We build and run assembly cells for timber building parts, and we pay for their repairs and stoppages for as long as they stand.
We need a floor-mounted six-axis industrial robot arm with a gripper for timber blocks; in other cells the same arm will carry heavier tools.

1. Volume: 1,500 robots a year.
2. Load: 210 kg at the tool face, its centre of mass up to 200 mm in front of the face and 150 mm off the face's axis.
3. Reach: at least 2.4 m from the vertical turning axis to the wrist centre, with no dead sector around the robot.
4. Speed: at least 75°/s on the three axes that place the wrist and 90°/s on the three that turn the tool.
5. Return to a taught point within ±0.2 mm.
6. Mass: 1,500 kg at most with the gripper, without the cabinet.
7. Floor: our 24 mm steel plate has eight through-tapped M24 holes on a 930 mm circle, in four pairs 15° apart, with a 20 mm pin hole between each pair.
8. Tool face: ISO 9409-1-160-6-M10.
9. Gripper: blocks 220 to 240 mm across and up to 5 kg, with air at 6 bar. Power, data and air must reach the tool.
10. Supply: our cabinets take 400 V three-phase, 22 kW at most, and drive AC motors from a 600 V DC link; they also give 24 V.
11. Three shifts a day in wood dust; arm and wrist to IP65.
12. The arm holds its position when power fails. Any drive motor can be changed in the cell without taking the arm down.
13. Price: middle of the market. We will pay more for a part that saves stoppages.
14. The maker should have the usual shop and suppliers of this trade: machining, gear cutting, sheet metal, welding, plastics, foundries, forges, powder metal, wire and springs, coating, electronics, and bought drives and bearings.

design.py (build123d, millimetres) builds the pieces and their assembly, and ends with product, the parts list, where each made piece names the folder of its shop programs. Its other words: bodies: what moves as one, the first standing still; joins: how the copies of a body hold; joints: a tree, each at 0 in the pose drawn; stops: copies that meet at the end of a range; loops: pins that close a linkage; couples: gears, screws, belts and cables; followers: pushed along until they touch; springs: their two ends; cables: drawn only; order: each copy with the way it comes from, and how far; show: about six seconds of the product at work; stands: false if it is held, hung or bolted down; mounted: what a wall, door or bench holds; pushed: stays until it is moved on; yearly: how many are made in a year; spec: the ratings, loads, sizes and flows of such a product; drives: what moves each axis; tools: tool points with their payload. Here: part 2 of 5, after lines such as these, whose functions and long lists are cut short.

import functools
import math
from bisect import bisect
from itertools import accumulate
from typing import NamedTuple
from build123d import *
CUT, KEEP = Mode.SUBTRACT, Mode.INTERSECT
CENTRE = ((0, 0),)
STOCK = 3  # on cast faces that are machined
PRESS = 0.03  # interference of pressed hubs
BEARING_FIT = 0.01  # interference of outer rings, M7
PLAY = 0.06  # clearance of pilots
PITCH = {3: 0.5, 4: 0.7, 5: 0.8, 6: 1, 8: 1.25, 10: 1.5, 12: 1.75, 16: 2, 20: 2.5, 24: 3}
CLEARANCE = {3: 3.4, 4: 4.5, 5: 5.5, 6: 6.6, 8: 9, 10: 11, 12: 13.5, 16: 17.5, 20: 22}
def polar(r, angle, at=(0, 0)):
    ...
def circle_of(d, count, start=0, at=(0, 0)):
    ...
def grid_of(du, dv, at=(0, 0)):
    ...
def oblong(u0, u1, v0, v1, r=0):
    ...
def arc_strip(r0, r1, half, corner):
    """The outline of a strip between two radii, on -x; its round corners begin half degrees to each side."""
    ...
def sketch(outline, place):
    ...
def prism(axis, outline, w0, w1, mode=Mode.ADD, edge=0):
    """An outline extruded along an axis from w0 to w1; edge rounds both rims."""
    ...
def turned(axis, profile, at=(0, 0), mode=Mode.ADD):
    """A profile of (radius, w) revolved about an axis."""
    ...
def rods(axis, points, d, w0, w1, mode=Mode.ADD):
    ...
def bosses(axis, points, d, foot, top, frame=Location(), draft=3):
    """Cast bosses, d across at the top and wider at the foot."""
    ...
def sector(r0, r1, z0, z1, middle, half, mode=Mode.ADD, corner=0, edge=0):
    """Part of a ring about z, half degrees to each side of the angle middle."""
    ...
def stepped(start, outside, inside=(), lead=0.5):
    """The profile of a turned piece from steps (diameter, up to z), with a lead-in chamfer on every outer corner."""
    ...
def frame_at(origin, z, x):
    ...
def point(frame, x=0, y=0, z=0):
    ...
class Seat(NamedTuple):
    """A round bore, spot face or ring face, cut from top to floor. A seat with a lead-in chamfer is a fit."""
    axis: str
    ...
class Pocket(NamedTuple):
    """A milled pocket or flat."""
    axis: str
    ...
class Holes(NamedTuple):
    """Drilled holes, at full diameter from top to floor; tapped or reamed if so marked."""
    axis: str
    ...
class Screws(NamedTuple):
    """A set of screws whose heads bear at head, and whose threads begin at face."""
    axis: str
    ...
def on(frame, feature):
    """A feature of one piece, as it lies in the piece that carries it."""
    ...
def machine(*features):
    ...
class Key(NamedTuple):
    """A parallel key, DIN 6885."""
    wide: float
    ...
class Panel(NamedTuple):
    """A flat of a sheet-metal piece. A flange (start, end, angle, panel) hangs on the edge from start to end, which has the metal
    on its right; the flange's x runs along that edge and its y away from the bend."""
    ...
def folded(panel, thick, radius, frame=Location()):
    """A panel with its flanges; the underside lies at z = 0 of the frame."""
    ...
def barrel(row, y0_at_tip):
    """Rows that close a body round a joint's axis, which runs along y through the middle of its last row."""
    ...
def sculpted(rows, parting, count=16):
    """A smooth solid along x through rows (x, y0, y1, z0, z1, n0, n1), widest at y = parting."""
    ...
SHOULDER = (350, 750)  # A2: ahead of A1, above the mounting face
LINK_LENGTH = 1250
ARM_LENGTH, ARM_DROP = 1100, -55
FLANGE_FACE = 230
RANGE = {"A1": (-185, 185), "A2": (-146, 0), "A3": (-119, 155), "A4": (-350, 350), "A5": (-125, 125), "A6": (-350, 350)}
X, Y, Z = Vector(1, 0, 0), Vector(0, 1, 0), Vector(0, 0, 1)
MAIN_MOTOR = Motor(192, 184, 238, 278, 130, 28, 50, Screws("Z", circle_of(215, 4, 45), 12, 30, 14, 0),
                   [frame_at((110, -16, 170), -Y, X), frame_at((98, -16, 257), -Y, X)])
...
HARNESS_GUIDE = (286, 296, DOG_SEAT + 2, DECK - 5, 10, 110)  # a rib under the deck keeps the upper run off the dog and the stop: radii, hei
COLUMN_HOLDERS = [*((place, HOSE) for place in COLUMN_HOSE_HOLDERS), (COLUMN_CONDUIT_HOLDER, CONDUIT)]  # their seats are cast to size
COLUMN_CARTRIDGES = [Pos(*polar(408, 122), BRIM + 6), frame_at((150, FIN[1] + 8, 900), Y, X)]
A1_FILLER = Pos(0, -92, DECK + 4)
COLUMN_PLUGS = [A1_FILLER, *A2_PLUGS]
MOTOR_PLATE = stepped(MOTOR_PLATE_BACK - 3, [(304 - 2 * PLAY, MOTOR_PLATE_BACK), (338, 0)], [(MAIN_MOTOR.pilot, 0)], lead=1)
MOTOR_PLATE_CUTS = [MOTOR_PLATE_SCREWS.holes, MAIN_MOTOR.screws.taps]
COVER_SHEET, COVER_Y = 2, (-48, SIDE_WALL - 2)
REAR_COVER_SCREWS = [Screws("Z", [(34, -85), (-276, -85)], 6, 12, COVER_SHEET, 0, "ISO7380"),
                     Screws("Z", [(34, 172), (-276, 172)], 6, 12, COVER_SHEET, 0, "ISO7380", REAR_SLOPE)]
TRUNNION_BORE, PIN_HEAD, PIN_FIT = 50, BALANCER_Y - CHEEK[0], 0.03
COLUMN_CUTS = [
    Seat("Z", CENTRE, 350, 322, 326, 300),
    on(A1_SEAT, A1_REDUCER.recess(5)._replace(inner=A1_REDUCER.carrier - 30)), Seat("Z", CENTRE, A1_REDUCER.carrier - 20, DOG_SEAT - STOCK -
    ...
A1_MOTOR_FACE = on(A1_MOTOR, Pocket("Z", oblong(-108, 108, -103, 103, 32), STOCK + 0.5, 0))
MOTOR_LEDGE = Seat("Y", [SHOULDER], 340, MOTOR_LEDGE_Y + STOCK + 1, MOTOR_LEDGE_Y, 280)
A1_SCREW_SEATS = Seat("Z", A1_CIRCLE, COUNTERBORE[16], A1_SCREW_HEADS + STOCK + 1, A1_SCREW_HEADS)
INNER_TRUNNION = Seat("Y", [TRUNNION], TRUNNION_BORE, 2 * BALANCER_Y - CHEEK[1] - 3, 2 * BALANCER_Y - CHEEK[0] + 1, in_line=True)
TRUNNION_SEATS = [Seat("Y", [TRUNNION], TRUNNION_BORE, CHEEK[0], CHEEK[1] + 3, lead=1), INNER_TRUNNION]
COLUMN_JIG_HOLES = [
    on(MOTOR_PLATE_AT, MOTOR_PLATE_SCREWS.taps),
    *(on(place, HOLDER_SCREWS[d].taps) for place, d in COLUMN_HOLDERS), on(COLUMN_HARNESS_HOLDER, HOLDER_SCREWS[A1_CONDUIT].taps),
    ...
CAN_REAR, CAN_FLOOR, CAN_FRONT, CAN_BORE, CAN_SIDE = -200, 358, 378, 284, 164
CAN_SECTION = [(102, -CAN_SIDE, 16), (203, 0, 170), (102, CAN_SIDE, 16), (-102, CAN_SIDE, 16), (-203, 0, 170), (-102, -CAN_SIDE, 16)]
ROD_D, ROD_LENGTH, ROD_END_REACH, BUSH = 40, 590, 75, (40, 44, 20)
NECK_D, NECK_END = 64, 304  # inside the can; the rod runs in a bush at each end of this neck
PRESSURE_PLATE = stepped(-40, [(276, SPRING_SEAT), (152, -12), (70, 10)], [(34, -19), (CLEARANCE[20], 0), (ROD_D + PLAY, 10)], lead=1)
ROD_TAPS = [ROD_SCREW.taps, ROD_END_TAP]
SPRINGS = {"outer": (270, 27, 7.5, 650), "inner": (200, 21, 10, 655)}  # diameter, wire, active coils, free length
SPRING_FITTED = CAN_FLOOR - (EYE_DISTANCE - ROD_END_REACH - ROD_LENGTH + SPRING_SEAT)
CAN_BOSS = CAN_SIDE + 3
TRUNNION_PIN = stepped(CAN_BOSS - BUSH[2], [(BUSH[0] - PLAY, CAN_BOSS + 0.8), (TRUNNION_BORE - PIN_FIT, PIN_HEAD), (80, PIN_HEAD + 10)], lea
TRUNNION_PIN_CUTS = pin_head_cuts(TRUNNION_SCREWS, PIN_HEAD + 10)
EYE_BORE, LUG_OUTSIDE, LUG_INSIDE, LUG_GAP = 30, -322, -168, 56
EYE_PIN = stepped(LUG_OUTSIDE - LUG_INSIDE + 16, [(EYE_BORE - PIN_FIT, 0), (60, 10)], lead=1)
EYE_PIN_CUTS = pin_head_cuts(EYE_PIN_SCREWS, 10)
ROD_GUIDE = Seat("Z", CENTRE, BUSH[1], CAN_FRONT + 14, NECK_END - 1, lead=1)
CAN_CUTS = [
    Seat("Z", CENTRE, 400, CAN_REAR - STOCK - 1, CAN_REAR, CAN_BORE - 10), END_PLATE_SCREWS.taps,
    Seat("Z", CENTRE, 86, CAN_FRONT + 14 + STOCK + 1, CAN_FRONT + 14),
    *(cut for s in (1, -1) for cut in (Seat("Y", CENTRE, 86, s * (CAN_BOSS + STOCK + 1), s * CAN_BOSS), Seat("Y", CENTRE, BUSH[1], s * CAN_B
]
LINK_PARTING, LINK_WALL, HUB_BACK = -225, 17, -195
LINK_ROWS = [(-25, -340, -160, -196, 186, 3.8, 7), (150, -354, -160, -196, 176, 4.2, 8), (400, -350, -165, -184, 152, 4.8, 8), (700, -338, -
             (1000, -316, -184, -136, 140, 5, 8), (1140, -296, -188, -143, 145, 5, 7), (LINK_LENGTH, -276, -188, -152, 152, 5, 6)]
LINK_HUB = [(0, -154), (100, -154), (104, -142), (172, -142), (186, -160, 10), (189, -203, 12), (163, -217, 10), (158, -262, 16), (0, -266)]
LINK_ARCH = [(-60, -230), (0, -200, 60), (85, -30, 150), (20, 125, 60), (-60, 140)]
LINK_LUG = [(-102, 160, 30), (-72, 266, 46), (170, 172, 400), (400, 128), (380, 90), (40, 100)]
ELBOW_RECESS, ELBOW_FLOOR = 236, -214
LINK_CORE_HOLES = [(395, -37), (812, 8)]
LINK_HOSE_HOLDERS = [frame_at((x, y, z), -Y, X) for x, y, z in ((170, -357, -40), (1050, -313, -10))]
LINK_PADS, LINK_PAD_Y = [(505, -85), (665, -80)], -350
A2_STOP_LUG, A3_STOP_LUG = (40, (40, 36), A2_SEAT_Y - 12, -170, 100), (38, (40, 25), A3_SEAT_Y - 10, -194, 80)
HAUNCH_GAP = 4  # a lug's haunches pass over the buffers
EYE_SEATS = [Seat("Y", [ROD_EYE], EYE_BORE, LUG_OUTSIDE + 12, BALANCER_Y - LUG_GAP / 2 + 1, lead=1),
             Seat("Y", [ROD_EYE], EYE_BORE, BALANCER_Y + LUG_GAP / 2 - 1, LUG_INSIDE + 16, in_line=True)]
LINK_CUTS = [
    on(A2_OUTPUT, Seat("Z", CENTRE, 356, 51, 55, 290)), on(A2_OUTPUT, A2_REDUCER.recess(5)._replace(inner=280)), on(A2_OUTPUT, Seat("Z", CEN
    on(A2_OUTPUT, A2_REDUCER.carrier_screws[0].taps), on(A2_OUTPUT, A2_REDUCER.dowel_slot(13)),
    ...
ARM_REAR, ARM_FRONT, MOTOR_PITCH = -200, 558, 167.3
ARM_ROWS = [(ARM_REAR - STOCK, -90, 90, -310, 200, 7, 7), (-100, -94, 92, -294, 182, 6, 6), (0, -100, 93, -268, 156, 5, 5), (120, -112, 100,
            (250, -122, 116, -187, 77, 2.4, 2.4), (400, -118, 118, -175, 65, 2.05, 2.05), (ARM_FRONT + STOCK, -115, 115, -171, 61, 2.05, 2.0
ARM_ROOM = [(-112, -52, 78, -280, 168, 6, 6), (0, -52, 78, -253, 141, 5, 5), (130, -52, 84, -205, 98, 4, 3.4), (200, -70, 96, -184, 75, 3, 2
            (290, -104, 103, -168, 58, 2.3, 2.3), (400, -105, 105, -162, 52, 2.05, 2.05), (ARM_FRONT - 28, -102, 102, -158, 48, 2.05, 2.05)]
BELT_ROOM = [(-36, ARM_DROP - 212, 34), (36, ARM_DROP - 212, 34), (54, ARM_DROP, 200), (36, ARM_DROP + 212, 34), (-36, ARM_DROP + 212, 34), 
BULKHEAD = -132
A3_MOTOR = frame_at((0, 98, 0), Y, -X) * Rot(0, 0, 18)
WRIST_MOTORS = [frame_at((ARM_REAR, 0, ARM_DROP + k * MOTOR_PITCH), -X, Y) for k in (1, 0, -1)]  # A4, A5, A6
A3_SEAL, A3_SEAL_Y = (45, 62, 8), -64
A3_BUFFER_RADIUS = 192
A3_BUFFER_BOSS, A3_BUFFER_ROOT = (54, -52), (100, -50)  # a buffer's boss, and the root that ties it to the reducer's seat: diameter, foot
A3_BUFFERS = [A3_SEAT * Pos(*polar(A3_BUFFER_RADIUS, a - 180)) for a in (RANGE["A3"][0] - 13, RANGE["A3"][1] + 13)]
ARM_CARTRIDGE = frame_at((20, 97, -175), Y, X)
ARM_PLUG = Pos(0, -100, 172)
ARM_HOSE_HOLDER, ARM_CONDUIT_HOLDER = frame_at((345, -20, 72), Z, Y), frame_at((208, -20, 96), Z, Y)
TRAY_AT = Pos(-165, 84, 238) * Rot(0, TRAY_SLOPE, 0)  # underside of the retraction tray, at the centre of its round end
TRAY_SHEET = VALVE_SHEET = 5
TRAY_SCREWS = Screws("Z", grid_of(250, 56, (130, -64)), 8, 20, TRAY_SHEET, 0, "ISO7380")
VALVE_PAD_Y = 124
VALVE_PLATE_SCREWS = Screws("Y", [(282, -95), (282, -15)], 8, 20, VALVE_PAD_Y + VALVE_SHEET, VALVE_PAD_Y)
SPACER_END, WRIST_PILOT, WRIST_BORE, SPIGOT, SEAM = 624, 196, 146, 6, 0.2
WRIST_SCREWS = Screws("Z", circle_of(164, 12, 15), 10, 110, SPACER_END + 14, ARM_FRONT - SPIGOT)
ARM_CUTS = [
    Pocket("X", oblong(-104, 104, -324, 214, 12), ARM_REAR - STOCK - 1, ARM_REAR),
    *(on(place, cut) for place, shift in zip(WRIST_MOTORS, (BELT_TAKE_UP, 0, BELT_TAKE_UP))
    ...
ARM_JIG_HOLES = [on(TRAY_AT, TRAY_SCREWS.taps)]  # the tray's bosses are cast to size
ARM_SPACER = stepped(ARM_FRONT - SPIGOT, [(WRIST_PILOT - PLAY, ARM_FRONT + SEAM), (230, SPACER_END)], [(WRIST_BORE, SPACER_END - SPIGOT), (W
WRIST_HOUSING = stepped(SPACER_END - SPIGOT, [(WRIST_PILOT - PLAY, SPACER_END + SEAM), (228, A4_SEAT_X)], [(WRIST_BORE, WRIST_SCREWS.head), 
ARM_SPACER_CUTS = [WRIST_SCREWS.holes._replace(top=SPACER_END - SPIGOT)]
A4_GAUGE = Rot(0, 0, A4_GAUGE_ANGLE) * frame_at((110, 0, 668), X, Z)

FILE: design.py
WRIST_HOUSING_CUTS = [WRIST_SCREWS.holes._replace(floor=SPACER_END - SPIGOT - 0.5), on(Pos(0, 0, A4_SEAT_X), A4_REDUCER.case_screws.taps),
                      on(A4_GAUGE, Seat("Z", CENTRE, 76, 5, 0)), on(A4_GAUGE, CARTRIDGE_TAP._replace(floor=-22))]
GAUGE_CAP = [(9.5, 0), (36, 0), (36, 5), (22, 24, 20), (0, 24), (0, 17), (6.95, 17), (6.95, 6), (9.5, 6)]

# ---------------------------------------------------------------- wrist drives

INNER_SHAFT, MIDDLE_TUBE, OUTER_TUBE, TUBE_WALL = 15, 25, 35, 4
BEARINGS = {"6002": (15, 32, 9), "6005": (25, 47, 12), "6007": (35, 62, 14), "61815": (75, 95, 10)}
CROSS_X = -212  # of the fork's cross shafts: belts 600-8M on pulleys of 22 teeth run at fixed centres
APEX = ARM_LENGTH + CROSS_X


class Mitre(NamedTuple):
    """A mitre gear about z, with the apex of its cone at the origin."""
    teeth: int
    profile: list
    bore: float
    key: Key
    key_z: float


MITRE_MODULE, MITRE_SEAT = 3, (32 - BEARING_FIT) / 2
LARGE_MITRE = Mitre(22, [(MITRE_SEAT, 33), (21.8, 33), (27.6, 24.3), (34.3, 30.4), (34.6, 30.4), (34.6, 44), (25, 44), (25, 59), (16.3, 59), (16, 62), (12.49, 62), (12.49, 42), (MITRE_SEAT, 42)],
                    MIDDLE_TUBE, TUBE_KEY, 52)
SMALL_MITRE = Mitre(14, [(7.49, 17), (13.6, 17), (16.9, 13.8), (22.3, 18.4), (22.6, 18.4), (22.6, 31), (9.5, 31), (9.2, 33), (7.49, 33)], INNER_SHAFT, SHAFT_KEY, 24)


class Pulley(NamedTuple):
    """A pulley for belts HTD 8M; the teeth run from the open end to the flange."""
    teeth: int
    open_end: float
    flange: float
    profile: list
    bore: float
    key: Key
    key_z: float

    @property
    def grooves(self):
        tip = tip_diameter(self.teeth) / 2
        groove = Pocket("Z", oblong(tip - GROOVE[1], tip + 4, -GROOVE[0] / 2, GROOVE[0] / 2, GROOVE[0] / 2), self.open_end, self.flange)
        return [on(Rot(0, 0, 360 * (k + 0.5) / self.teeth), groove) for k in range(self.teeth)]


def tip_diameter(teeth):
    return round(teeth * BELT_PITCH / math.pi - 1.37, 2)


BELT_PITCH, BELT_BACK, GROOVE = 8, 2.6, (5.3, 3.5)
SLEEVE_PULLEY = Pulley(22, 134, 114, stepped(106, [(31, 111), (61, 114), (tip_diameter(22), 134)], [(MIDDLE_TUBE - PRESS, 125), (32 - BEARING_FIT, 134)]), MIDDLE_TUBE, TUBE_KEY, 115)
SHAFT_PULLEY = Pulley(22, 154, 138, stepped(134, [(20, 135.2), (61, 138), (tip_diameter(22), 154)], [(INNER_SHAFT - PRESS / 2, 154)], lead=0.3), INNER_SHAFT, SHAFT_KEY, 145)
# A washer on each shaft's end keeps the pulley on, and the belt on the pulley. It seats on the shaft, so its screw doesn't load the bearings.
WASHER_THICK, SHAFT_END = 2, SHAFT_PULLEY.open_end + 0.5
SHAFT_END_SCREW = Screws("Z", CENTRE, 5, 10, SHAFT_END + WASHER_THICK, SHAFT_END, "ISO7380")
MOTOR_PULLEY = Pulley(24, -25, -3, stepped(-25, [(tip_diameter(24), -3), (66, 0)], [(WRIST_MOTOR.shaft - PRESS, 0)]), WRIST_MOTOR.shaft, MOTOR_KEY, 0)
A6_PULLEY = Pulley(36, 29, 7, stepped(0, [(31, 4), (97, 7), (tip_diameter(36), 29)], [(MIDDLE_TUBE - PRESS, 29)]), MIDDLE_TUBE, TUBE_KEY, 16)
A4_PULLEY = Pulley(36, 31, 9, stepped(0, [(43, 6), (97, 9), (tip_diameter(36), 31)], [(OUTER_TUBE - PRESS, 19), (47 - BEARING_FIT, 31)]), OUTER_TUBE, TUBE_KEY, 9)
# Along the long shafts z runs backward from the apex of the mitre gears.
A4_PULLEY_Z = APEX - BULKHEAD
A6_PULLEY_Z = A4_PULLEY_Z + A4_PULLEY.open_end
MOTOR_FACE_Z = APEX - ARM_REAR
A4_INPUT_Z = APEX - A4_SEAT_X + A4_REDUCER.depth
INPUT_BORE_DEPTH = 32


class Shaft(NamedTuple):
    d: float
    bore: float
    start: float
    end: float
    key: Key
    keys: tuple
    taps: tuple = ()
    sockets: tuple = ()  # key and its place, at an end that slides into a socket

    @property
    def all_keys(self):
        return [*((self.key, z) for z in self.keys), *self.sockets]

    @property
    def slots(self):
        return [key.slot(self.d, z) for key, z in self.all_keys]

    @property
    def profile(self):
        return stepped(self.start, [(self.d + SHAFT_OVERSIZE, self.end)], [(self.bore, self.end)], lead=0.3)


SHAFT_OVERSIZE = 0.01  # k5 under bearings and hubs
A4_SHAFT = Shaft(OUTER_TUBE, OUTER_TUBE - 2 * TUBE_WALL, A4_INPUT_Z - 30, A4_PULLEY_Z + 18, TUBE_KEY, (A4_PULLEY_Z + A4_PULLEY.key_z,), sockets=[(LONG_TUBE_KEY, A4_INPUT_Z - 15)])
A6_SHAFT = Shaft(MIDDLE_TUBE, MIDDLE_TUBE - 2 * TUBE_WALL, 43, A6_PULLEY_Z + 29, TUBE_KEY, (LARGE_MITRE.key_z, A6_PULLEY_Z + A6_PULLEY.key_z))
A5_SHAFT = Shaft(INNER_SHAFT, 0, 17, MOTOR_FACE_Z + 28, SHAFT_KEY, (SMALL_MITRE.key_z,), sockets=[(LONG_SHAFT_KEY, MOTOR_FACE_Z + 13)])
STEADY_BUSH, STEADY_Z = (INNER_SHAFT, A6_SHAFT.bore, 15), 560  # in the A6 tube, against whirling of the A5 shaft
SLEEVE = Shaft(MIDDLE_TUBE, MIDDLE_TUBE - 2 * TUBE_WALL, 43, 124, TUBE_KEY, (LARGE_MITRE.key_z, SLEEVE_PULLEY.key_z))
CROSS_SHAFT = Shaft(INNER_SHAFT, 0, 17, SHAFT_END, SHAFT_KEY, (SMALL_MITRE.key_z, SHAFT_PULLEY.key_z), (SHAFT_END_SCREW.taps,))
A5_PINION_SHAFT = Shaft(INNER_SHAFT, 0, -70, SHAFT_END, SHAFT_KEY, (SHAFT_PULLEY.key_z,), (SHAFT_END_SCREW.taps,), [(LONG_SHAFT_KEY, -55)])
# A retaining ring DIN 471 ahead of its inner bearing keeps this shaft in
RING_GROOVE, RETAINING_RING = (14.3, 31.9, 33), (18.7, 1)  # diameter, from, to; outside, thickness
A6_PINION_SHAFT = Shaft(MIDDLE_TUBE, 0, 43, 130, TUBE_KEY, (LARGE_MITRE.key_z, 116))
BELT_FLOOR, CARTRIDGE_BORE = 100, 75
BEARING_CARTRIDGE = stepped(62, [(CARTRIDGE_BORE - 0.01, BELT_FLOOR), (98, 106)], [(47 - BEARING_FIT, 74), (42, 94), (47 - BEARING_FIT, 106)])
BEARING_CARTRIDGE_SCREWS = Screws("Z", circle_of(87, 6), 5, 16, 106, BELT_FLOOR)
CROSS_AXES = [frame_at((x, 0, 0), -Y, -X) for x in (CROSS_X, 0)]

# ---------------------------------------------------------------- fork, swing housing, flange

FORK_ROOT, FORK_GAP, FORK_CHEEK, BELT_RIM = -303, (-79, A5_SEAT_Y + A5_REDUCER.face), 144, -134
FORK_ROWS = [(FORK_ROOT - STOCK, -101, 101, -102, 102, 2.05, 2.05), (-255, -104, 110, -97, 97, 2.3, 2.3), (-190, -100, 124, -86, 86, 2.8, 2.9), (-120, -84, 137, -82, 82, 3, 3.8),
             (-55, -66, 144, -90, 90, 3, 5), (0, -60, 145, -95, 95, 3, 6)]
FORK_THROAT = [(130, -130), (-212, -130), (-124, -18, 30), (-124, 18, 30), (-212, 130), (130, 130)]
A5_BUFFER, A5_BUFFER_STUD = (30, 15), (8, 20)
A5_BUFFERS = [Rot(a, 0, 0) * Rot(0, RANGE["A5"][1], 0) * Pos(100, 0, -91) for a in (0, 180)]  # in the throat, for the swing housing's nose
FORK_JIG_HOLES = [on(place, Holes("Z", CENTRE, A5_BUFFER_STUD[0], 0, -A5_BUFFER_STUD[1] - 3, tapped=True)) for place in A5_BUFFERS]  # their pads are cast to size
BELT_LEG, BELT_POCKET = 67, 51  # half widths
RING_FACE = FORK_ROOT - (A4_SEAT_X - ARM_LENGTH)  # along the A4 reducer
RING_BEARING = CROSS_X - 74 - (A4_SEAT_X - ARM_LENGTH)
RING_REAR_BEARING = A4_REDUCER.face + 13  # the two bearings hold the A6 tube straight against its gear and against whirling
FORK_RING = stepped(A4_REDUCER.face - 3, [(200, RING_FACE), (100 - PLAY, RING_FACE + 6), (62, RING_BEARING + 12)],
                    [(A4_REDUCER.carrier, A4_REDUCER.face), (47 - BEARING_FIT, RING_REAR_BEARING), (42, RING_BEARING), (47 - BEARING_FIT, RING_BEARING + 12)])
FORK_RING_SCREWS = Screws("Z", circle_of(181, 28), 8, 30, A4_REDUCER.face - 3, RING_FACE)
FORK_RING_CUTS = [FORK_RING_SCREWS.holes, A4_REDUCER.carrier_screws[0].taps._replace(floor=RING_FACE + 3), A4_REDUCER.dowel_slot(15)]
BELT_COVER_SCREWS = Screws("Y", [(x, s * 59) for x in (CROSS_X, CROSS_X * 3 / 4, CROSS_X / 2, CROSS_X / 4, 0) for s in (1, -1)]
                           + [polar(59, a) for a in (-30, 30)] + [polar(59, a, (CROSS_X, 0)) for a in (150, 210)], 5, 25, BELT_RIM - 14, BELT_RIM)
BELT_COVER_TOP = -168
BELT_COVER_CUTS = [Pocket("Y", oblong(CROSS_X - 80, 80, -80, 80, 60), BELT_RIM + STOCK + 1, BELT_RIM), BELT_COVER_SCREWS.holes]
CAP_AT = frame_at((0, FORK_CHEEK, 0), Y, X)
WRIST_CAP = [(0, 0), (80, 0), (80, 4), (50, 14, 120), (0, 14)]
CAP_SCREWS = Screws("Z", grid_of(44, 66), 5, 16, 7, 0)
WRIST_CAP_CUTS = [CAP_SCREWS.counterbores(15), CAP_SCREWS.holes]
FORK_CARTRIDGE = frame_at((-108, 124, 0), Y, X)
FORK_PLUG = Pos(-232, 0, 92)
FORK_CUTS = [
    *(on(A4_OUTPUT, cut) for cut in (Seat("Z", CENTRE, 216, RING_FACE - STOCK - 1, RING_FACE, 84), Seat("Z", CENTRE, 100, RING_FACE, RING_FACE + 8, 70, lead=1), FORK_RING_SCREWS.taps)),
    Pocket("Y", oblong(CROSS_X - 76, 76, -76, 76, 60), BELT_RIM - STOCK - 1, BELT_RIM), BELT_COVER_SCREWS.taps,
    *(on(axis, cut) for axis in CROSS_AXES for cut in (Seat("Z", CENTRE, 100, BELT_FLOOR + STOCK + 1, BELT_FLOOR, 60),
                                                       Seat("Z", CENTRE, CARTRIDGE_BORE, BELT_FLOOR, 54, 33, lead=1), BEARING_CARTRIDGE_SCREWS.taps)),
    *(Pocket("Z", oblong(-84, 84, FORK_GAP[1] - 22, FORK_GAP[1], 10.5), s * 72, -s * 0.5) for s in (1, -1)),
    on(CAP_AT, Seat("Z", CENTRE, 176, STOCK + 1, 0)), on(CAP_AT, CAP_SCREWS.taps),
    on(A5_SEAT, A5_REDUCER.carrier_screws[0].counterbores(FORK_CHEEK - A5_SEAT_Y)), on(A5_SEAT, A5_REDUCER.carrier_screws[0].holes),
    on(A5_SEAT, Holes("Z", [A5_REDUCER.dowel], DOWEL[0], FORK_CHEEK - A5_SEAT_Y, A5_REDUCER.face - 1, reamed=True)),
    on(FORK_CARTRIDGE, Pocket("Z", oblong(-15, 15, -36, 36, 11), 20, 0)), on(FORK_CARTRIDGE, CARTRIDGE_TAP._replace(floor=-20)),
    on(FORK_PLUG, Seat("Z", CENTRE, 36, 6, 0)), on(FORK_PLUG, OIL_TAP._replace(floor=-40)),
]
SWING_SIDE = -76
SWING_BOWL = [(0, SWING_SIDE - STOCK), (62, SWING_SIDE - STOCK), (104, -30, 90), (112, 55, 100), (108, A5_SEAT_Y + STOCK), (0, A5_SEAT_Y + STOCK)]
SWING_NOSE = [(0, 30), (74, 30), (75, 112, 30), (88, 140, 20), (88, A6_SEAT_X + STOCK), (0, A6_SEAT_X + STOCK)]
A6_GAUGE_ANGLE = 50
SWING_CARTRIDGE = Rot(A6_GAUGE_ANGLE, 0, 0) * Pos(152, 0, 90)
SWING_CUTS = [
    on(A5_SEAT, Seat("Z", CENTRE, 224, STOCK + 1, 0, 148)), *(on(A5_SEAT, cut) for cut in A5_REDUCER.seat()),
    on(A6_SEAT, Seat("Z", CENTRE, 186, STOCK + 1, 0, 120)), *(on(A6_SEAT, cut) for cut in A6_REDUCER.seat()),
    Seat("Y", CENTRE, 136, SWING_SIDE - STOCK - 1, SWING_SIDE, 76), Seat("Y", CENTRE, 95 - BEARING_FIT, SWING_SIDE, SWING_SIDE + 10, 65, lead=1),
    on(SWING_CARTRIDGE, spot_face(34)), on(SWING_CARTRIDGE, CARTRIDGE_TAP),
]
# Tool face: ISO 9409-1-160-6-M10
FLANGE_Z = FLANGE_FACE - A6_SEAT_X
TOOL_FLANGE = stepped(A6_REDUCER.face - 3, [(186, 30), (200, FLANGE_Z)], [(A6_REDUCER.carrier, A6_REDUCER.face), (40, FLANGE_Z - 8), (100, FLANGE_Z)], lead=1)
TOOL_FACE = A6_SEAT * Pos(0, 0, FLANGE_Z)  # x up, y to the right
GRIPPER_THICK = 15
TOOL_SCREWS = Screws("Z", circle_of(160, 6, 30), 10, 20, 4, 0)
TOOL_DOWEL = (80, 0)
TOOL_FLANGE_CUTS = [A6_REDUCER.carrier_screws[0].counterbores(FLANGE_Z - 8), A6_REDUCER.carrier_screws[0].holes,
                    A6_REDUCER.dowel_slot(13),
                    on(Pos(0, 0, FLANGE_Z), TOOL_SCREWS.taps), Holes("Z", [TOOL_DOWEL], DOWEL[0], FLANGE_Z, FLANGE_Z - 12, reamed=True)]

# ---------------------------------------------------------------- timber gripper, on the tool face

GRIPPER_PLATE = [(115, -50, 10), (115, 50, 10), (60, 104, 10), (-122, 104, 10), (-122, -104, 10), (60, -104, 10)]
GRIPPER_AT = Pos(-78, 0, GRIPPER_THICK)
GRIPPER_BODY, GRIPPER_STROKE, GRIPPER_OPEN = (76, 200, 50), 40, 150  # guided cylinder
GRIPPER_SCREWS = Screws("Z", grid_of(30, 184), 8, 20, -GRIPPER_THICK + 9, 0)
JAW = (76, 84, 20)
JAWS = [frame_at((0, y, 2), Y * s, X * -s) for y, s in ((-GRIPPER_OPEN, -1), (GRIPPER_BODY[1] / 2, 1))]
JAW_SCREWS = Screws("Z", grid_of(50, 24, (0, 24)), 6, 20, 12, 0)
JAW_CUTS = [JAW_SCREWS.counterbores(JAW[2]), JAW_SCREWS.holes]
POST_AT = Pos(100, 0, GRIPPER_THICK)
POST = [(-12, -40, 6), (20, -40, 6), (50, -18, 20), (170, -18, 20), (195, -56, 20), (290, -56, 40), (290, 56, 40), (195, 56, 20), (170, 18, 20), (50, 18, 20), (20, 40, 6), (-12, 40, 6)]
POST_THICK, POST_EYE = 12, 238
POST_SCREWS = Screws("Z", [(0, -24), (0, 24)], 8, 25, POST_THICK, 0)
GRIPPER_PLATE_CUTS = [TOOL_SCREWS.counterbores(GRIPPER_THICK), TOOL_SCREWS.holes, Holes("Z", [TOOL_DOWEL], DOWEL[0], GRIPPER_THICK, -0.5, reamed=True),
                      on(POST_AT, POST_SCREWS.taps._replace(floor=-GRIPPER_THICK - 3)),
                      on(GRIPPER_AT, GRIPPER_SCREWS.counterbores(-GRIPPER_THICK)), on(GRIPPER_AT, GRIPPER_SCREWS.holes)]

# ---------------------------------------------------------------- retraction box and valve plate

HOOD_RADIUS, HOOD_FRONT, HOOD_HEIGHT, HOOD_WALL = 222, 412, 148, 3
LID_SHEET, LID_EAVE, LID_RIM = 2, 55, (290, 36)  # the rims lap over the wall: length, height
HOSE_LANE, HOSE_LEVEL = 150, 66  # of the lines' two legs in the box
TRAY_WALL = HOOD_FRONT + 6
HOOD_SCREWS = [Screws("Y", [(HOOD_FRONT - LID_RIM[0] + 36, HOOD_HEIGHT - 16)], 6, 12, s * (HOOD_RADIUS + LID_SHEET), s * HOOD_RADIUS, "ISO7380") for s in (1, -1)]
COLLAR_SCREWS = Screws("Z", circle_of(96, 4, 45), 5, 16, 8, 0)
HOSE_EYE = 69
OUTLET, INLET = (frame_at((TRAY_WALL + TRAY_SHEET, s * HOSE_LANE, HOSE_LEVEL), X, Z) for s in (-1, 1))
POST_COLLAR = POST_AT * frame_at((POST_EYE, 0, 0), -Z, X)
LATCHES = [frame_at(at, way, Z) for at, way in (((HOOD_FRONT - 20, HOOD_RADIUS, 0), Y), ((-HOOD_RADIUS, 0, 0), -X), ((HOOD_FRONT - 20, -HOOD_RADIUS, 0), -Y))]
LATCH_SCREWS = Screws("Z", [(62, 0), (80, 0)], 4, 10, 4, 0)
SLIDER_X, SLIDER_TRAVEL, SLIDER_THICK = 40, 130, 20
SLIDER_SLOT, SLIDER_PLAY, SHOE = 20, 0.6, (90, 3)
SHOE_SCREW = Screws("Y", [(0, SLIDER_THICK / 2)], 8, 20, -SLIDER_PLAY - SHOE[1], -SLIDER_PLAY, "ISO7380")
RETURN_SPRING = (80, 5, 12, 390)  # diameter, wire, active coils, free length
SLIDER_SIDE = [(SLIDER_SLOT / 2 - SLIDER_PLAY, -SLIDER_PLAY), (SLIDER_SLOT / 2 - SLIDER_PLAY, TRAY_SHEET), (46, TRAY_SHEET), (46, HOSE_LEVEL + 46, 30)]
SLIDER_SECTION = SLIDER_SIDE + [(-x, *rest) for x, *rest in SLIDER_SIDE[::-1]]
VALVE_PLATE_AT = frame_at((250, 0, 0), X, Y)
VALVE_UNITS = {"junction box": (frame_at((312, -25, 0), -Z, X), (90, 110, 60)), "valve": (frame_at((255, 56, 0), -Z, X), (90, 48, 44))}
VALVE_EARTH = frame_at((200, 10, VALVE_SHEET), Z, -X)
VALVE_CONNECTOR, VALVE_PORTS = Pos(272, 84, VALVE_SHEET), [(290, -110), (290, -160)]


def unit_screws(size):
    return Screws("Z", [(-size[0] / 2 + 12, 0), (size[0] / 2 - 12, 0)], 5, 12, -VALVE_SHEET, 0)


# ================================================================ CASTINGS
# Each has a body (its outside, with stock) and cores (its hollows, with their prints).


def casting(body, cores, cuts=()):
    with BuildPart() as piece:
        add(body)
        for core in cores:
            add(core, mode=CUT, clean=False)
        machine(*cuts)
    return piece.part


def base_body():
    with BuildPart() as base:
        turned("Z", BASE_PROFILE)
        prism("Z", oblong(FOOT_REAR, 520, -FOOT_FLAT, FOOT_FLAT), -10, 300, KEEP)
        prism("Z", oblong(FOOT_REAR, -440, -PANEL_WALL[0], PANEL_WALL[0], 5), 20, PANEL_WALL[1] + STOCK)
        rib = prism("Y", [(205, 15), (428, 15), (428, BASE_FLOOR + 12), (260, BASE_FLOOR + 16, 40), (205, 150)], -8, 8, Mode.PRIVATE)
        add([Rot(0, 0, 45 * k + 22.5) * rib for k in range(8)])
        recess = prism("Z", oblong(436, 520, -112, 112, 14), FOOT_PAD + STOCK, SKIRT_FOOT + 1, Mode.PRIVATE)
        add([Rot(0, 0, a) * recess for a in FOOT_CORNERS], mode=CUT)
        sector(198, TRACK[1] + 12, TRACK[2] - 14, TRACK[3] + STOCK, 180, TRACK_HALF + 10)
        prism("Z", arc_strip(TRACK[0] + STOCK, TRACK[1] - STOCK, TRACK_HALF, TRACK_CORNER - STOCK), TRACK[2] + STOCK, TRACK[3] + 10, CUT)
        prism("Z", *HARNESS_REST, edge=7)
        rods("Z", CENTRE, 442, A1_SEAT_Z + STOCK, 300, CUT)
        rods("Z", circle_of(760, 8), 24, 0, BASE_FLOOR + 6, CUT)  # drain holes
    return base.part


def base_cores():
    with BuildPart() as tunnel:
        prism("X", CABLE_TUNNEL, FOOT_REAR - 60, -385)
    return [tunnel.part]


def make_base():
    return casting(base_body(), base_cores(), BASE_CUTS + BASE_JIG_HOLES)


@functools.cache
def shoulder_drum():
    with BuildPart() as drum:
        turned("Y", DRUM, SHOULDER)
        rods("Z", [LIFTING_PAD[:2]], 92, 940, LIFTING_PAD[2])
        prism("Z", [(x, y - 3 * (y > 0), *r) for x, y, *r in TUB_PLAN], 400, 1100, KEEP)
    return drum.part

def column_tub():
    """The left wall, the fin and the rear frame, round the well of the A1 motor."""
    with BuildPart() as well:
        prism("Y", WELL_SIDE, FIN[1] - 10, 320)
        prism("Z", WELL_PLAN, 300, 1010, KEEP)
    with BuildPart() as tub:
        prism("Y", TUB_SIDE, FIN[0], 320)
        prism("Z", TUB_PLAN, 250, 1000, KEEP)
        fillet([e for e in tub.edges() if min(v.Y for v in e.vertices()) > 200 and not (e.geom_type == GeomType.LINE and abs(e.tangent_at(0).Z) > 0.999 and e.center().X > -400)], 7)
        prism("Y", FIN_SIDE, *FIN, edge=5)
        add(well.part, mode=CUT)
        prism("X", BRIDGE, -409, -335, edge=12)
        prism("X", BRIDGE_ROOM, -392, -300, CUT)
        bosses("Z", [(-372, 256)], 46, 640, 656)
        prism("X", oblong(-18, 258, 322, 588, 24), -480, -400, CUT)
    return tub.part


def column_cradle():
    """The trough under the counterbalance, with the cheek for its outer trunnion."""
    with BuildPart() as cradle:
        prism("Y", CRADLE_SIDE, CHEEK[0], -40, edge=6)
        prism("X", [(y - 1 * (y == CHEEK[0]), *rest) for y, *rest in CRADLE_SECTION], -500, 100, KEEP)
        prism("Y", CHEEK_PANEL, CHEEK[0] - 10, CHEEK[0] + 10, CUT, edge=5)
        bosses("Y", [TRUNNION], 84, CHEEK[0] + 14, CHEEK[0] - STOCK)
        rods("Y", [(-340, 458), (-184, 458)], 22, CHEEK[0] - 5, CHEEK[1] + 12, CUT)
    return cradle.part


def column_body():
    with BuildPart() as column:
        turned("Z", PLATFORM)
        with BuildPart(mode=Mode.PRIVATE) as above:
            add([column_tub(), column_cradle(), COLUMN_HARNESS_HOLDER * prism("Z", HARNESS_HOOD, -HARNESS_ROOF, DECK - BRIM + 5, Mode.PRIVATE, edge=4)])
            prism("Z", oblong(-290, -205, SIDE_WALL - 10, SIDE_WALL + 26, 8), BRIM - 12, 408, edge=4)
            for x in RIBS_X:
                prism("Y", oblong(x - 24, x + 24, 356, 646, 23), SIDE_WALL - 30, RIB_FACE, edge=4)
            turned("Z", [(0, 250), (391, 250), (391, 343), (371, 343), (351, 383), (0, 383)], mode=CUT)
        add(above.part)
        add(shoulder_drum())
        prism("Z", oblong(-98, 98, -43, 153, 10), DECK - 5, DECK + STOCK)
        bosses("Z", DOG_SCREW.at, 48, DECK - 5, DOG_SEAT - STOCK)
        prism("Z", [(160, -DOG_WEB / 2), (DOG_RADIUS + DOG_WEB / 2, -DOG_WEB / 2, 20), (DOG_RADIUS + DOG_WEB / 2, DOG_WEB / 2, 20), (160, DOG_WEB / 2)], DOG_SEAT + 2, DECK - 5)
        sector(*HARNESS_GUIDE, edge=4)
        bosses("Y", [TRUNNION], 84, INNER_TRUNNION.top + 3, INNER_TRUNNION.floor - 1, draft=1)
        for place in A2_BUFFERS:
            bosses("Z", CENTRE, *A2_BUFFER_BOSS, STOCK, place)
            root = (Vector(SHOULDER[0], A2_SEAT_Y, SHOULDER[1]) - place.position).normalized() * 26
            bosses("Z", CENTRE, *A2_BUFFER_ROOT, -2, Pos(root) * place)
        for place, d in COLUMN_HOLDERS:
            holder_pad(place, d, 24)
            machine(on(place, holder_seat(d, 50)[0]))
        for place, stock in zip(COLUMN_CARTRIDGES, (STOCK, 0)):
            bosses("Z", CENTRE, 26, -22, stock, place)
        for middle, count in A1_GROUPS:
            sector(121.5, 148.5, A1_SCREW_HEADS + STOCK, DECK + 10, middle, count * A1_STEP / 2, CUT, 10)
        bosses("Z", [(235, 175)], 42, 880, 950)
        for place in COLUMN_PLUGS:
            bosses("Z", CENTRE, 36, -10, 0, place)
    return column.part


def column_cores():
    with BuildPart() as drum:
        turned("Y", DRUM_ROOM, SHOULDER)
        rods("X", [(150, 615)], 130, 120, 270)  # the A2 motor's cables pass into the well
    with BuildPart() as ports:
        prism("Z", CABLE_SLOT, 290, DECK + 20)
        add(COLUMN_HARNESS_HOLDER * prism("Z", HARNESS_ROOM, 0, DECK - DOG_SEAT, Mode.PRIVATE))
        rods("Z", CENTRE, 78, 300, SPUR_Z + SPUR_WIDTH + 5)
        prism("Z", oblong(-13, 13, A1_FILLER.position.Y - 14, 0, 12), 300, 350)  # oil way from the filler to the gears
        rods("Y", [HOSE_PORT], HOSE + 8, SIDE_WALL - 40, SIDE_WALL + 20)
        rods("Y", [CONDUIT_PORT], CONDUIT + 24, FIN[0] - 12, FIN[1] + 6)
        rods("Y", [TRUNNION], TRUNNION_BORE - 2 * STOCK, CHEEK[0] - 20, -20)
        add(A1_MOTOR * Solid.make_cylinder(MAIN_MOTOR.pilot / 2 - STOCK, 100, Plane.XY.offset(-85)))
    return [drum.part, *ports.solids()]


def make_column():
    return casting(column_body(), column_cores(), [*COLUMN_CUTS, A1_MOTOR_FACE, MOTOR_LEDGE, A1_SCREW_SEATS, *TRUNNION_SEATS, *COLUMN_JIG_HOLES])


def spring_housing_body():
    with BuildPart() as can:
        prism("Z", CAN_SECTION, CAN_REAR - STOCK, CAN_FRONT)
        fillet(can.edges().group_by(Axis.Z)[-1], 12)
        for s in (1, -1):
            depth = sorted((s * (CAN_BORE / 2 + 9), s * (CAN_SIDE + 20)))
            prism("Y", [(-70, CAN_REAR + 34, 14), (70, CAN_REAR + 34, 14), (70, -56, 60), (-70, -56, 60)], *depth, CUT, edge=8)
            prism("Y", [(-20, 90, 16), (20, 90, 16), (52, 330, 20), (-52, 330, 20)], *depth, CUT, edge=8)
            bosses("Y", CENTRE, 76, s * 150, s * (CAN_BOSS + STOCK))
        bosses("Z", CENTRE, 76, CAN_FRONT - 4, CAN_FRONT + 14 + STOCK)
        prism("X", oblong(-22, 22, CAN_FRONT - 56, CAN_FRONT - 14, 8), 155, 186, edge=4)  # lifting pad
    return can.part


def spring_housing_cores():
    with BuildPart() as room:
        turned("Z", [(0, CAN_REAR - 90), (CAN_BORE / 2, CAN_REAR - 90), (CAN_BORE / 2, CAN_FLOOR, 5), (NECK_D / 2 + 3, CAN_FLOOR, 6), (NECK_D / 2, NECK_END, 3),
                     (19, NECK_END), (19, CAN_FRONT + 80), (0, CAN_FRONT + 80)])
    return [room.part]


def make_spring_housing():
    return casting(spring_housing_body(), spring_housing_cores(), [*CAN_CUTS, ROD_GUIDE])


def stop_lug(x, seat, wide, reach, tip, foot, spread):
    """A lug with two haunches, which spread a buffer's push into the wall."""
    side = [(foot, spread), (seat - BUFFER[1] - HAUNCH_GAP, wide / 2 + 1.5, 10), (tip, wide / 2, 5)]
    prism("X", side + [(y, -z, *rest) for y, z, *rest in side[::-1]], x - reach[0], x + reach[1], edge=4)


def link_arm_body():
    with BuildPart() as link:
        add(sculpted(LINK_ROWS + barrel(LINK_ROWS[-1], -256), LINK_PARTING, 44))
        prism("Y", LINK_ARCH, -400, -240, CUT)
        turned("Y", LINK_HUB)
        prism("Y", LINK_LUG, LUG_OUTSIDE, LUG_INSIDE, edge=12)
        bosses("Y", [(LINK_LENGTH, 0)], 264, -205, A3_SEAT_Y - 42)
        stop_lug(A2_BUFFER_RADIUS, A2_SEAT_Y, *A2_STOP_LUG)
        stop_lug(LINK_LENGTH - A3_BUFFER_RADIUS, A3_SEAT_Y, *A3_STOP_LUG)
        for place in LINK_HOSE_HOLDERS:
            holder_pad(place, HOSE, 16)
        bosses("Y", LINK_PADS, 34, LINK_PAD_Y + 30, LINK_PAD_Y)
    return link.part


def link_arm_cores():
    rows = [(x, y0 + LINK_WALL, y1 - LINK_WALL, z0 + LINK_WALL, z1 - LINK_WALL, n0, n1) for x, y0, y1, z0, z1, n0, n1 in LINK_ROWS]
    with BuildPart() as room:
        add(sculpted([*rows[:-1], (1165, *rows[-2][1:])], LINK_PARTING))
        prism("Y", [(-60, -230), (16, -230), (106, -30, 170), (44, 150, 60), (64, 230), (-60, 230)], -400, -100, CUT)
        rods("Y", CENTRE, 330, HUB_BACK, -100, CUT)
        rods("Y", [(LINK_LENGTH, 0)], ELBOW_RECESS + 2 * LINK_WALL + 4, -400, -100, CUT)
        prism("X", oblong(-326, -270, -85, 60, 26), -40, 160)  # mouth of the conduit
        turned("Y", [(0, HUB_BACK + 22), (96, HUB_BACK + 22, 8), (108, HUB_BACK - 1, 6), (140, HUB_BACK - 1, 10), (140, -247, 10), (0, -247)])
        prism("X", oblong(-276, -219, -70, 70, 22), 1080, LINK_LENGTH - 60)
        turned("Y", [(0, ELBOW_FLOOR - STOCK), (ELBOW_RECESS / 2, ELBOW_FLOOR - STOCK, 3), (ELBOW_RECESS / 2 + 10, -340), (0, -340)], (LINK_LENGTH, 0))
        rods("Y", LINK_CORE_HOLES, 46, -230, -120)
        rods("Y", [(577, -30)], 50, -380, -280)
    with BuildPart() as slot:
        gap = BALANCER_Y - LUG_GAP / 2, BALANCER_Y + LUG_GAP / 2
        prism("Y", [(-150, 105), (-28, 152, 40), (20, 170, 40), (420, 330), (-150, 330)], *gap)
    return [room.part, slot.part]


def make_link_arm():
    return casting(link_arm_body(), link_arm_cores(), LINK_CUTS + EYE_SEATS)


def arm_body():
    with BuildPart() as arm:
        add(sculpted(ARM_ROWS, 0))
        turned("Y", [(0, A3_SEAT_Y - STOCK), (168, A3_SEAT_Y - STOCK), (171, -84, 30), (140, -40), (0, -40)])
        add(A3_MOTOR * prism("Z", oblong(-99, 99, -99, 99, 14), -26, STOCK, Mode.PRIVATE))
        for place in A3_BUFFERS:
            bosses("Z", CENTRE, *A3_BUFFER_BOSS, STOCK, place)
            bosses("Z", CENTRE, *A3_BUFFER_ROOT, -2, Pos(place.position.X * -0.16, 0, place.position.Z * -0.16) * place)
        bosses("Z", CENTRE, 26, -20, STOCK, ARM_CARTRIDGE)
        bosses("Z", CENTRE, 40, -20, STOCK, ARM_PLUG)
        bosses("Y", VALVE_PLATE_SCREWS.at, 28, 96, VALVE_PAD_Y + STOCK)
        holder_pad(ARM_HOSE_HOLDER, HOSE, 60)
        holder_pad(ARM_CONDUIT_HOLDER, CONDUIT, 50)
        bosses("Z", TRAY_SCREWS.at, 30, -85, 0, TRAY_AT, draft=2)
    return arm.part


def arm_cores():
    with BuildPart() as room:
        add(sculpted(ARM_ROOM, 10))
        prism("X", BELT_ROOM, ARM_REAR - 1 + 5, BULKHEAD - 2)
        rods("X", [(0, place.position.Z) for place in WRIST_MOTORS], WRIST_MOTOR.pilot - 2 * STOCK, ARM_REAR - 60, ARM_REAR + 10)
        rods("X", [(0, ARM_DROP)], 54, BULKHEAD - 10, -90)
        rods("X", [(0, ARM_DROP)], 110, ARM_FRONT - 50, ARM_FRONT + 60)
        rods("Y", CENTRE, MAIN_MOTOR.pilot - 2 * STOCK, 50, 160)
        turned("Y", [(0, -200), (A3_REDUCER.room / 2, -200), (A3_REDUCER.room / 2, A3_SEAL_Y, 4), (27, A3_SEAL_Y), (27, -30), (0, -30)])
    return [room.part]


def make_arm():
    return casting(arm_body(), arm_cores(), ARM_CUTS + ARM_JIG_HOLES)


def belt_outline(half):
    return oblong(CROSS_X - half, half, -half, half, half)


def fork_body():
    with BuildPart() as fork:
        add(sculpted(FORK_ROWS + barrel(FORK_ROWS[-1], -60), 0, 30))
        prism("Y", belt_outline(BELT_LEG), BELT_RIM - STOCK, -50)
        bosses("Y", CENTRE, 168, 100, FORK_CHEEK + STOCK, draft=8)
        prism("Y", FORK_THROAT, FORK_GAP[0], FORK_GAP[1] + 2, CUT)
        rods("Y", CENTRE, 132, FORK_GAP[1] - STOCK, FORK_GAP[1] + 6)
        bosses("Z", CENTRE, 34, -16, STOCK, FORK_PLUG)
        for place in A5_BUFFERS:
            bosses("Z", CENTRE, A5_BUFFER[0] + 2, -10, 0, place)
    return fork.part


def fork_cores():
    with BuildPart() as room:
        prism("X", [(-58, -66, 40), (84, -66, 64), (84, 66, 64), (-58, 66, 40)], -276, -168, edge=12)
        rods("X", CENTRE, 100 - 2 * STOCK, FORK_ROOT - 60, -260)
        prism("Y", belt_outline(BELT_POCKET), BELT_RIM - 50, -BELT_FLOOR - STOCK)
        rods("Y", [(CROSS_X, 0), (0, 0)], CARTRIDGE_BORE - 2 * STOCK, -110, -50)
    return [room.part]


def make_fork():
    return casting(fork_body(), fork_cores(), FORK_CUTS + FORK_JIG_HOLES)


def belt_cover_body():
    with BuildPart() as cover:
        extrude(sketch(belt_outline(BELT_LEG), lambda x, z: Vector(x, BELT_RIM + STOCK, z)), BELT_RIM + STOCK - BELT_COVER_TOP, dir=-Y)
        fillet(cover.edges().group_by(Axis.Y)[0], 22)
        for at in BELT_COVER_SCREWS.at:
            turned("Y", [(0, BELT_COVER_TOP - 1), (10.5, BELT_COVER_TOP - 1), (10, BELT_COVER_SCREWS.head, 2.5), (0, BELT_COVER_SCREWS.head)], at, CUT)
    return cover.part


def belt_cover_cores():
    with BuildPart() as room:
        prism("Y", belt_outline(BELT_POCKET - 5), BELT_COVER_TOP + 7, BELT_RIM + 40, edge=12)
    return [room.part]


def make_belt_cover():
    return casting(belt_cover_body(), belt_cover_cores(), BELT_COVER_CUTS)


def swing_housing_body():
    with BuildPart() as housing:
        turned("Y", SWING_BOWL)
        turned("X", SWING_NOSE)
        bosses("Z", CENTRE, 26, -12, STOCK, SWING_CARTRIDGE)
    return housing.part


def swing_housing_cores():
    with BuildPart() as room:
        turned("Y", [(0, -130), (43, -130), (43, -62), (58, -60, 10), (91, -24, 60), (97, 52, 12), (A5_REDUCER.room / 2, 60), (A5_REDUCER.room / 2, 140), (0, 140)])
        rods("X", CENTRE, A6_REDUCER.room, 60, A6_SEAT_X + 60)
    return [room.part]


def make_swing_housing():
    return casting(swing_housing_body(), swing_housing_cores(), SWING_CUTS)


def side_box_outline(inset=0):
    return oblong(-SIDE_BOX[0] / 2 + inset, SIDE_BOX[0] / 2 - inset, -SIDE_BOX[1] / 2 + inset, SIDE_BOX[1] / 2 - inset, 9)


def side_box_body():
    with BuildPart() as box:
        prism("Z", side_box_outline(), 0, SIDE_BOX[2] + STOCK)
        prism("Z", side_box_outline(SIDE_BOX_WALL), SIDE_BOX_WALL, SIDE_BOX[2] + 20, CUT, edge=3)
        rods("Z", LID_SCREWS.at, 16, 2, SIDE_BOX[2] + STOCK)
        bosses("Z", BOARD_SCREWS.at, 8, 2, BOARD_Z + STOCK)
        rods("Z", CENTRE, SIDE_BOX_PORT, -1, 10, CUT)
    return box.part


def make_side_box():
    return casting(side_box_body(), [], SIDE_BOX_CUTS + SIDE_BOX_JIG_HOLES)


# ================================================================ TURNED, MILLED AND SINTERED PIECES


def turned_piece(profile, cuts=()):
    with BuildPart() as piece:
        turned("Z", profile)
        machine(*cuts)
    return piece.part


def make_motor_plate():
    return turned_piece(MOTOR_PLATE, MOTOR_PLATE_CUTS)


def make_stop_dog():
    return turned_piece(DOG)


def make_pressure_plate():
    return turned_piece(PRESSURE_PLATE)


def make_trunnion_pin():
    return turned_piece(TRUNNION_PIN, TRUNNION_PIN_CUTS)


def make_eye_pin():
    return turned_piece(EYE_PIN, EYE_PIN_CUTS)


def make_pull_rod():
    return turned_piece(oblong(0, ROD_D / 2, 0, ROD_LENGTH), ROD_TAPS)


def make_arm_spacer():
    return turned_piece(ARM_SPACER, ARM_SPACER_CUTS)


def make_wrist_housing():
    return turned_piece(WRIST_HOUSING, WRIST_HOUSING_CUTS)


def make_fork_ring():
    return turned_piece(FORK_RING, FORK_RING_CUTS)


def make_bearing_cartridge():
    return turned_piece(BEARING_CARTRIDGE, [BEARING_CARTRIDGE_SCREWS.holes])


def make_wrist_cap():
    return turned_piece(WRIST_CAP, WRIST_CAP_CUTS)


def make_tool_flange():
    return turned_piece(TOOL_FLANGE, TOOL_FLANGE_CUTS)


def make_gauge_cap():
    return turned_piece(GAUGE_CAP)


def make_gauge_cartridge():
    with BuildPart() as cartridge:
        turned("Z", CARTRIDGE)
        turned("Z", oblong(CARTRIDGE_RELIEF / 2, 8, CARTRIDGE_THREAD[2], 0), mode=CUT)
        machine(*CARTRIDGE_FLATS)
    return cartridge.part


def keyed_shaft(shaft):
    return turned_piece(shaft.profile, [*shaft.slots, *shaft.taps])


def make_a4_drive_tube():
    return keyed_shaft(A4_SHAFT)


def make_a6_drive_tube():
    return keyed_shaft(A6_SHAFT)

def make_a5_drive_shaft():
    return keyed_shaft(A5_SHAFT)


def make_sleeve():
    return keyed_shaft(SLEEVE)


def make_cross_shaft():
    return keyed_shaft(CROSS_SHAFT)


def make_a5_pinion_shaft():
    d, start, end = RING_GROOVE
    with BuildPart() as shaft:
        add(keyed_shaft(A5_PINION_SHAFT))
        turned("Z", oblong(d / 2, INNER_SHAFT, start, end), mode=CUT)
    return shaft.part


def make_a6_pinion_shaft():
    return keyed_shaft(A6_PINION_SHAFT)


def toothed_pulley(pulley):
    with BuildPart() as piece:
        turned("Z", pulley.profile)
        machine(*pulley.grooves)
        pulley.key.keyway(pulley.bore, -200, 200)
    return piece.part


def make_motor_pulley():
    return toothed_pulley(MOTOR_PULLEY)


def make_a4_pulley():
    return toothed_pulley(A4_PULLEY)


def make_a6_pulley():
    return toothed_pulley(A6_PULLEY)


def make_sleeve_pulley():
    return toothed_pulley(SLEEVE_PULLEY)


def make_shaft_pulley():
    return toothed_pulley(SHAFT_PULLEY)


def flank_angle(teeth, module, r):
    """Half the angle of a tooth gap at radius r, for involutes of 20 degrees, in radians."""
    pressure, pitch = math.radians(20), teeth * module / 2
    here = math.acos(min(pitch * math.cos(pressure) / r, 1))
    return math.pi / (2 * teeth) + BACKLASH / (2 * pitch) - (math.tan(pressure) - pressure) + math.tan(here) - here


def spur_blank(teeth, bore):
    return stepped(0, [(SPUR_MODULE * (teeth + 2), SPUR_WIDTH)], [(bore - PRESS, SPUR_WIDTH)])


def make_spur_gear(teeth, bore, key):
    radii = [SPUR_MODULE * (teeth / 2 + k) for k in (-1.25, -0.7, -0.35, 0, 0.5, 1.1)]
    left, right = ([Vector(polar(r, 180 / teeth + s * math.degrees(flank_angle(teeth, SPUR_MODULE, r)))) for r in radii] for s in (1, -1))
    gap = Face(Wire([Edge.make_line(left[0], right[0]), Edge.make_line(left[-1], right[-1]),
                     *(edge for flank in (left, right) for edge in (Edge.make_line(*flank[:2]), Edge.make_spline(flank[1:])))]))
    with BuildPart() as gear:
        turned("Z", spur_blank(teeth, bore))
        extrude([Rot(0, 0, 360 * k / teeth) * gap for k in range(teeth)], SPUR_WIDTH, dir=Z, mode=CUT)
        key.keyway(bore, -1, SPUR_WIDTH + 1)
    return gear.part


def make_a1_pinion():
    return make_spur_gear(SPUR_TEETH[0], SPUR_BORES[0], MOTOR_KEY)


def make_a1_gear():
    return make_spur_gear(SPUR_TEETH[1], SPUR_BORES[1], MOTOR_KEY)


def mitre_gaps(gear):
    """The tooth gaps of a mitre gear: the involutes of its back cone, drawn toward the apex. One gap lies on +x."""
    teeth, floor = gear.teeth, max(gear.profile)[0] + 1
    pitch, virtual = teeth * MITRE_MODULE / 2, teeth * math.sqrt(2)
    back = virtual * MITRE_MODULE / 2

    def corner(height, side, size):
        r = back + height * MITRE_MODULE
        angle = flank_angle(virtual, MITRE_MODULE, r) * (0.8 if height < -1 else 1)
        out = (r * math.cos(angle) - back) / math.sqrt(2)
        return Vector(pitch + out, side * r * math.sin(angle), pitch - out) * size

    def outline(size):
        flanks = [Edge.make_three_point_arc(*(corner(h, side, size) for h in (-0.4, 0.4, 1.2))) for side in (1, -1)]
        return Wire([*flanks, *(Edge.make_line(corner(-1.25, s, size), corner(-0.4, s, size)) for s in (1, -1)),
                     *(Edge.make_line(corner(h, 1, size), corner(h, -1, size)) for h in (-1.25, 1.2))])

    gap = Solid.make_loft([outline(0.6), outline(1.3)], ruled=True).split(Plane.XY.offset(floor), Keep.BOTTOM)
    return [Rot(0, 0, 360 * k / teeth) * gap for k in range(teeth)]


def mitre_gear(gear):
    with BuildPart() as piece:
        turned("Z", gear.profile)
        add(mitre_gaps(gear), mode=CUT)
        gear.key.keyway(gear.bore, 0, 100)
    return piece.part


def make_large_mitre_gear():
    return mitre_gear(LARGE_MITRE)


def make_small_mitre_gear():
    return mitre_gear(SMALL_MITRE)


STOP_FOOT_OUTLINE = arc_strip(TRACK[0] + STOP_PLAY, TRACK[1] - STOP_PLAY, STOP_HALF, TRACK_CORNER)
STOP_POST_OUTLINE = arc_strip(*STOP_POST[:2], STOP_HALF, TRACK_CORNER)


def make_stop_block():
    with BuildPart() as block:
        prism("Z", STOP_FOOT_OUTLINE, TRACK[2], STOP_SHOULDER)
        prism("Z", STOP_POST_OUTLINE, STOP_SHOULDER, STOP_POST[2])
    return block.part


def make_gripper_plate():
    with BuildPart() as plate:
        prism("Z", GRIPPER_PLATE, 0, GRIPPER_THICK)
        machine(*GRIPPER_PLATE_CUTS)
    return plate.part


JAW_OUTLINE = oblong(-JAW[0] / 2, JAW[0] / 2, 0, JAW[1], 4)


def make_gripper_jaw():
    with BuildPart() as jaw:
        prism("Z", JAW_OUTLINE, 0, JAW[2])
        machine(*JAW_CUTS)
    return jaw.part


def coil_spring(outer, wire, length):
    """The room that the coils take"""
    return turned_piece(oblong(outer / 2 - wire, outer / 2, 0, length))


def make_outer_spring():
    return coil_spring(*SPRINGS["outer"][:2], SPRING_FITTED)


def make_inner_spring():
    return coil_spring(*SPRINGS["inner"][:2], SPRING_FITTED)


RETURN_SPRING_SEAT = SLIDER_X + SLIDER_THICK - 6


def make_return_spring():
    return coil_spring(*RETURN_SPRING[:2], TRAY_WALL - RETURN_SPRING_SEAT)


# ================================================================ SHEET PIECES


class Sheet(NamedTuple):
    thick: float
    panel: Panel
    frame: Location = Location()
    drilled: tuple = ()  # holes made after cutting and bending
    rolled: float = 0  # inside radius, if it is bent in the rolls

    @property
    def radius(self):
        return self.rolled or self.thick * (1 if self.thick < 3 else 1.25)


def sheet_piece(sheet, milled=()):
    with BuildPart() as piece:
        folded(sheet.panel, sheet.thick, sheet.radius, sheet.frame)
        machine(*sheet.drilled, *milled)
    return piece.part


def through(screws, thick):
    """The threads for screws, tapped right through a sheet."""
    return screws.taps._replace(floor=screws.face + screws.down * (thick + 2 * PITCH[screws.d]))


# The screws that go into self-clinching nuts
BOX_NUTS = [on(place, screws) for places, screws in ((SIDE_BOXES, SIDE_BOX_SCREWS), (CONNECTORS, CONNECTOR_SCREWS), (ROUND_SOCKETS, SOCKET_SCREWS), (EARTH_POINTS[1:], EARTH_SCREW)) for place in places]
TRAY_NUTS, VALVE_NUTS = [on(OUTLET, COLLAR_SCREWS)], [on(VALVE_EARTH, EARTH_SCREW)]
HOOD_NUTS = [*HOOD_SCREWS, *(on(place, LATCH_SCREWS) for place in LATCHES)]


def connector_box_sheet():
    bend = 1.25 * BOX_SHEET
    half, low, high, deep = PANEL_WALL[0] - bend, BOX_FLOOR + bend, PANEL_WALL[1] - bend, FOOT_REAR - BOX_REAR - BOX_SHEET - bend
    side = Panel(oblong(0, high - low, 0, deep), [(SIDE_BOX_PORT + 8, [((high - low) / 2, SIDE_BOX_AT[0] - BOX_REAR - BOX_SHEET - bend)])])
    roof = Panel(oblong(0, 2 * half, 0, deep + 28), [(CLEARANCE[6] + 0.4, [(half + y, deep + x - FOOT_REAR) for x, y in BOX_SCREWS.at])])
    windows = [[(-p.Y, p.Z, 3) for p in (point(place, *at) for at in grid_of(*CONNECTOR_WINDOW))] for place in CONNECTORS]
    flanges = [((-half, high), (half, high), -90, roof), ((half, low), (-half, low), -90, Panel(oblong(0, 2 * half, 0, deep - 0.5))),
               ((half, high), (half, low), -90, side), ((-half, low), (-half, high), -90, side)]
    holes = [*(screws.nut_holes(BOX_SHEET) for screws in BOX_NUTS), on(POINTER_AT, POINTER_SCREWS.holes)]
    panel = Panel(oblong(-half, half, low, high), [(24, [(-place.position.Y, place.position.Z) for place in ROUND_SOCKETS])], windows, flanges)
    return Sheet(BOX_SHEET, panel, frame_at((BOX_REAR + BOX_SHEET, 0, 0), -X, -Y), holes)


def rear_cover_sheet():
    left, right, knee, low, high = -COVER_Y[1], -COVER_Y[0], -COVER_SHEET * math.tan(math.radians(REAR_LEAN / 2)), -112, 190
    rim = Panel([(0, 0), (high - 60, 0), (high - 60, 26, 5), (0, 26, 5)])
    wide = right - left - 6
    upper = Panel([(0, 0), (wide, 0), (wide, high, 6), (-6, high), (-6, 60), (0, 54)], [(7, [(x - right + wide, y + knee) for x, y in REAR_COVER_SCREWS[1].at])], [],
                  [((-6, 60), (-6, high), -90, rim)])
    port = (HOSE_PORT[1] - REAR_KNEE - low, HOSE_PORT[0] - REAR_FACE - COVER_SHEET)
    cheek = Panel([(0, 0), (100, 0), (100, 8), (134, 12, 6), (134, 110, 8), (48, 110, 8), (0, 60, 8)], [(84, [port])])
    lower = Panel([(left, low), (right, low, 6), (right, knee), (left + 6, knee), (left + 6, -6), (left, low + 100)], [(7, REAR_COVER_SCREWS[0].at)], [],
                  [((left + 6, knee), (right, knee), -REAR_LEAN, upper), ((left, low), (left, low + 100), -90, cheek)])
    return Sheet(COVER_SHEET, lower)
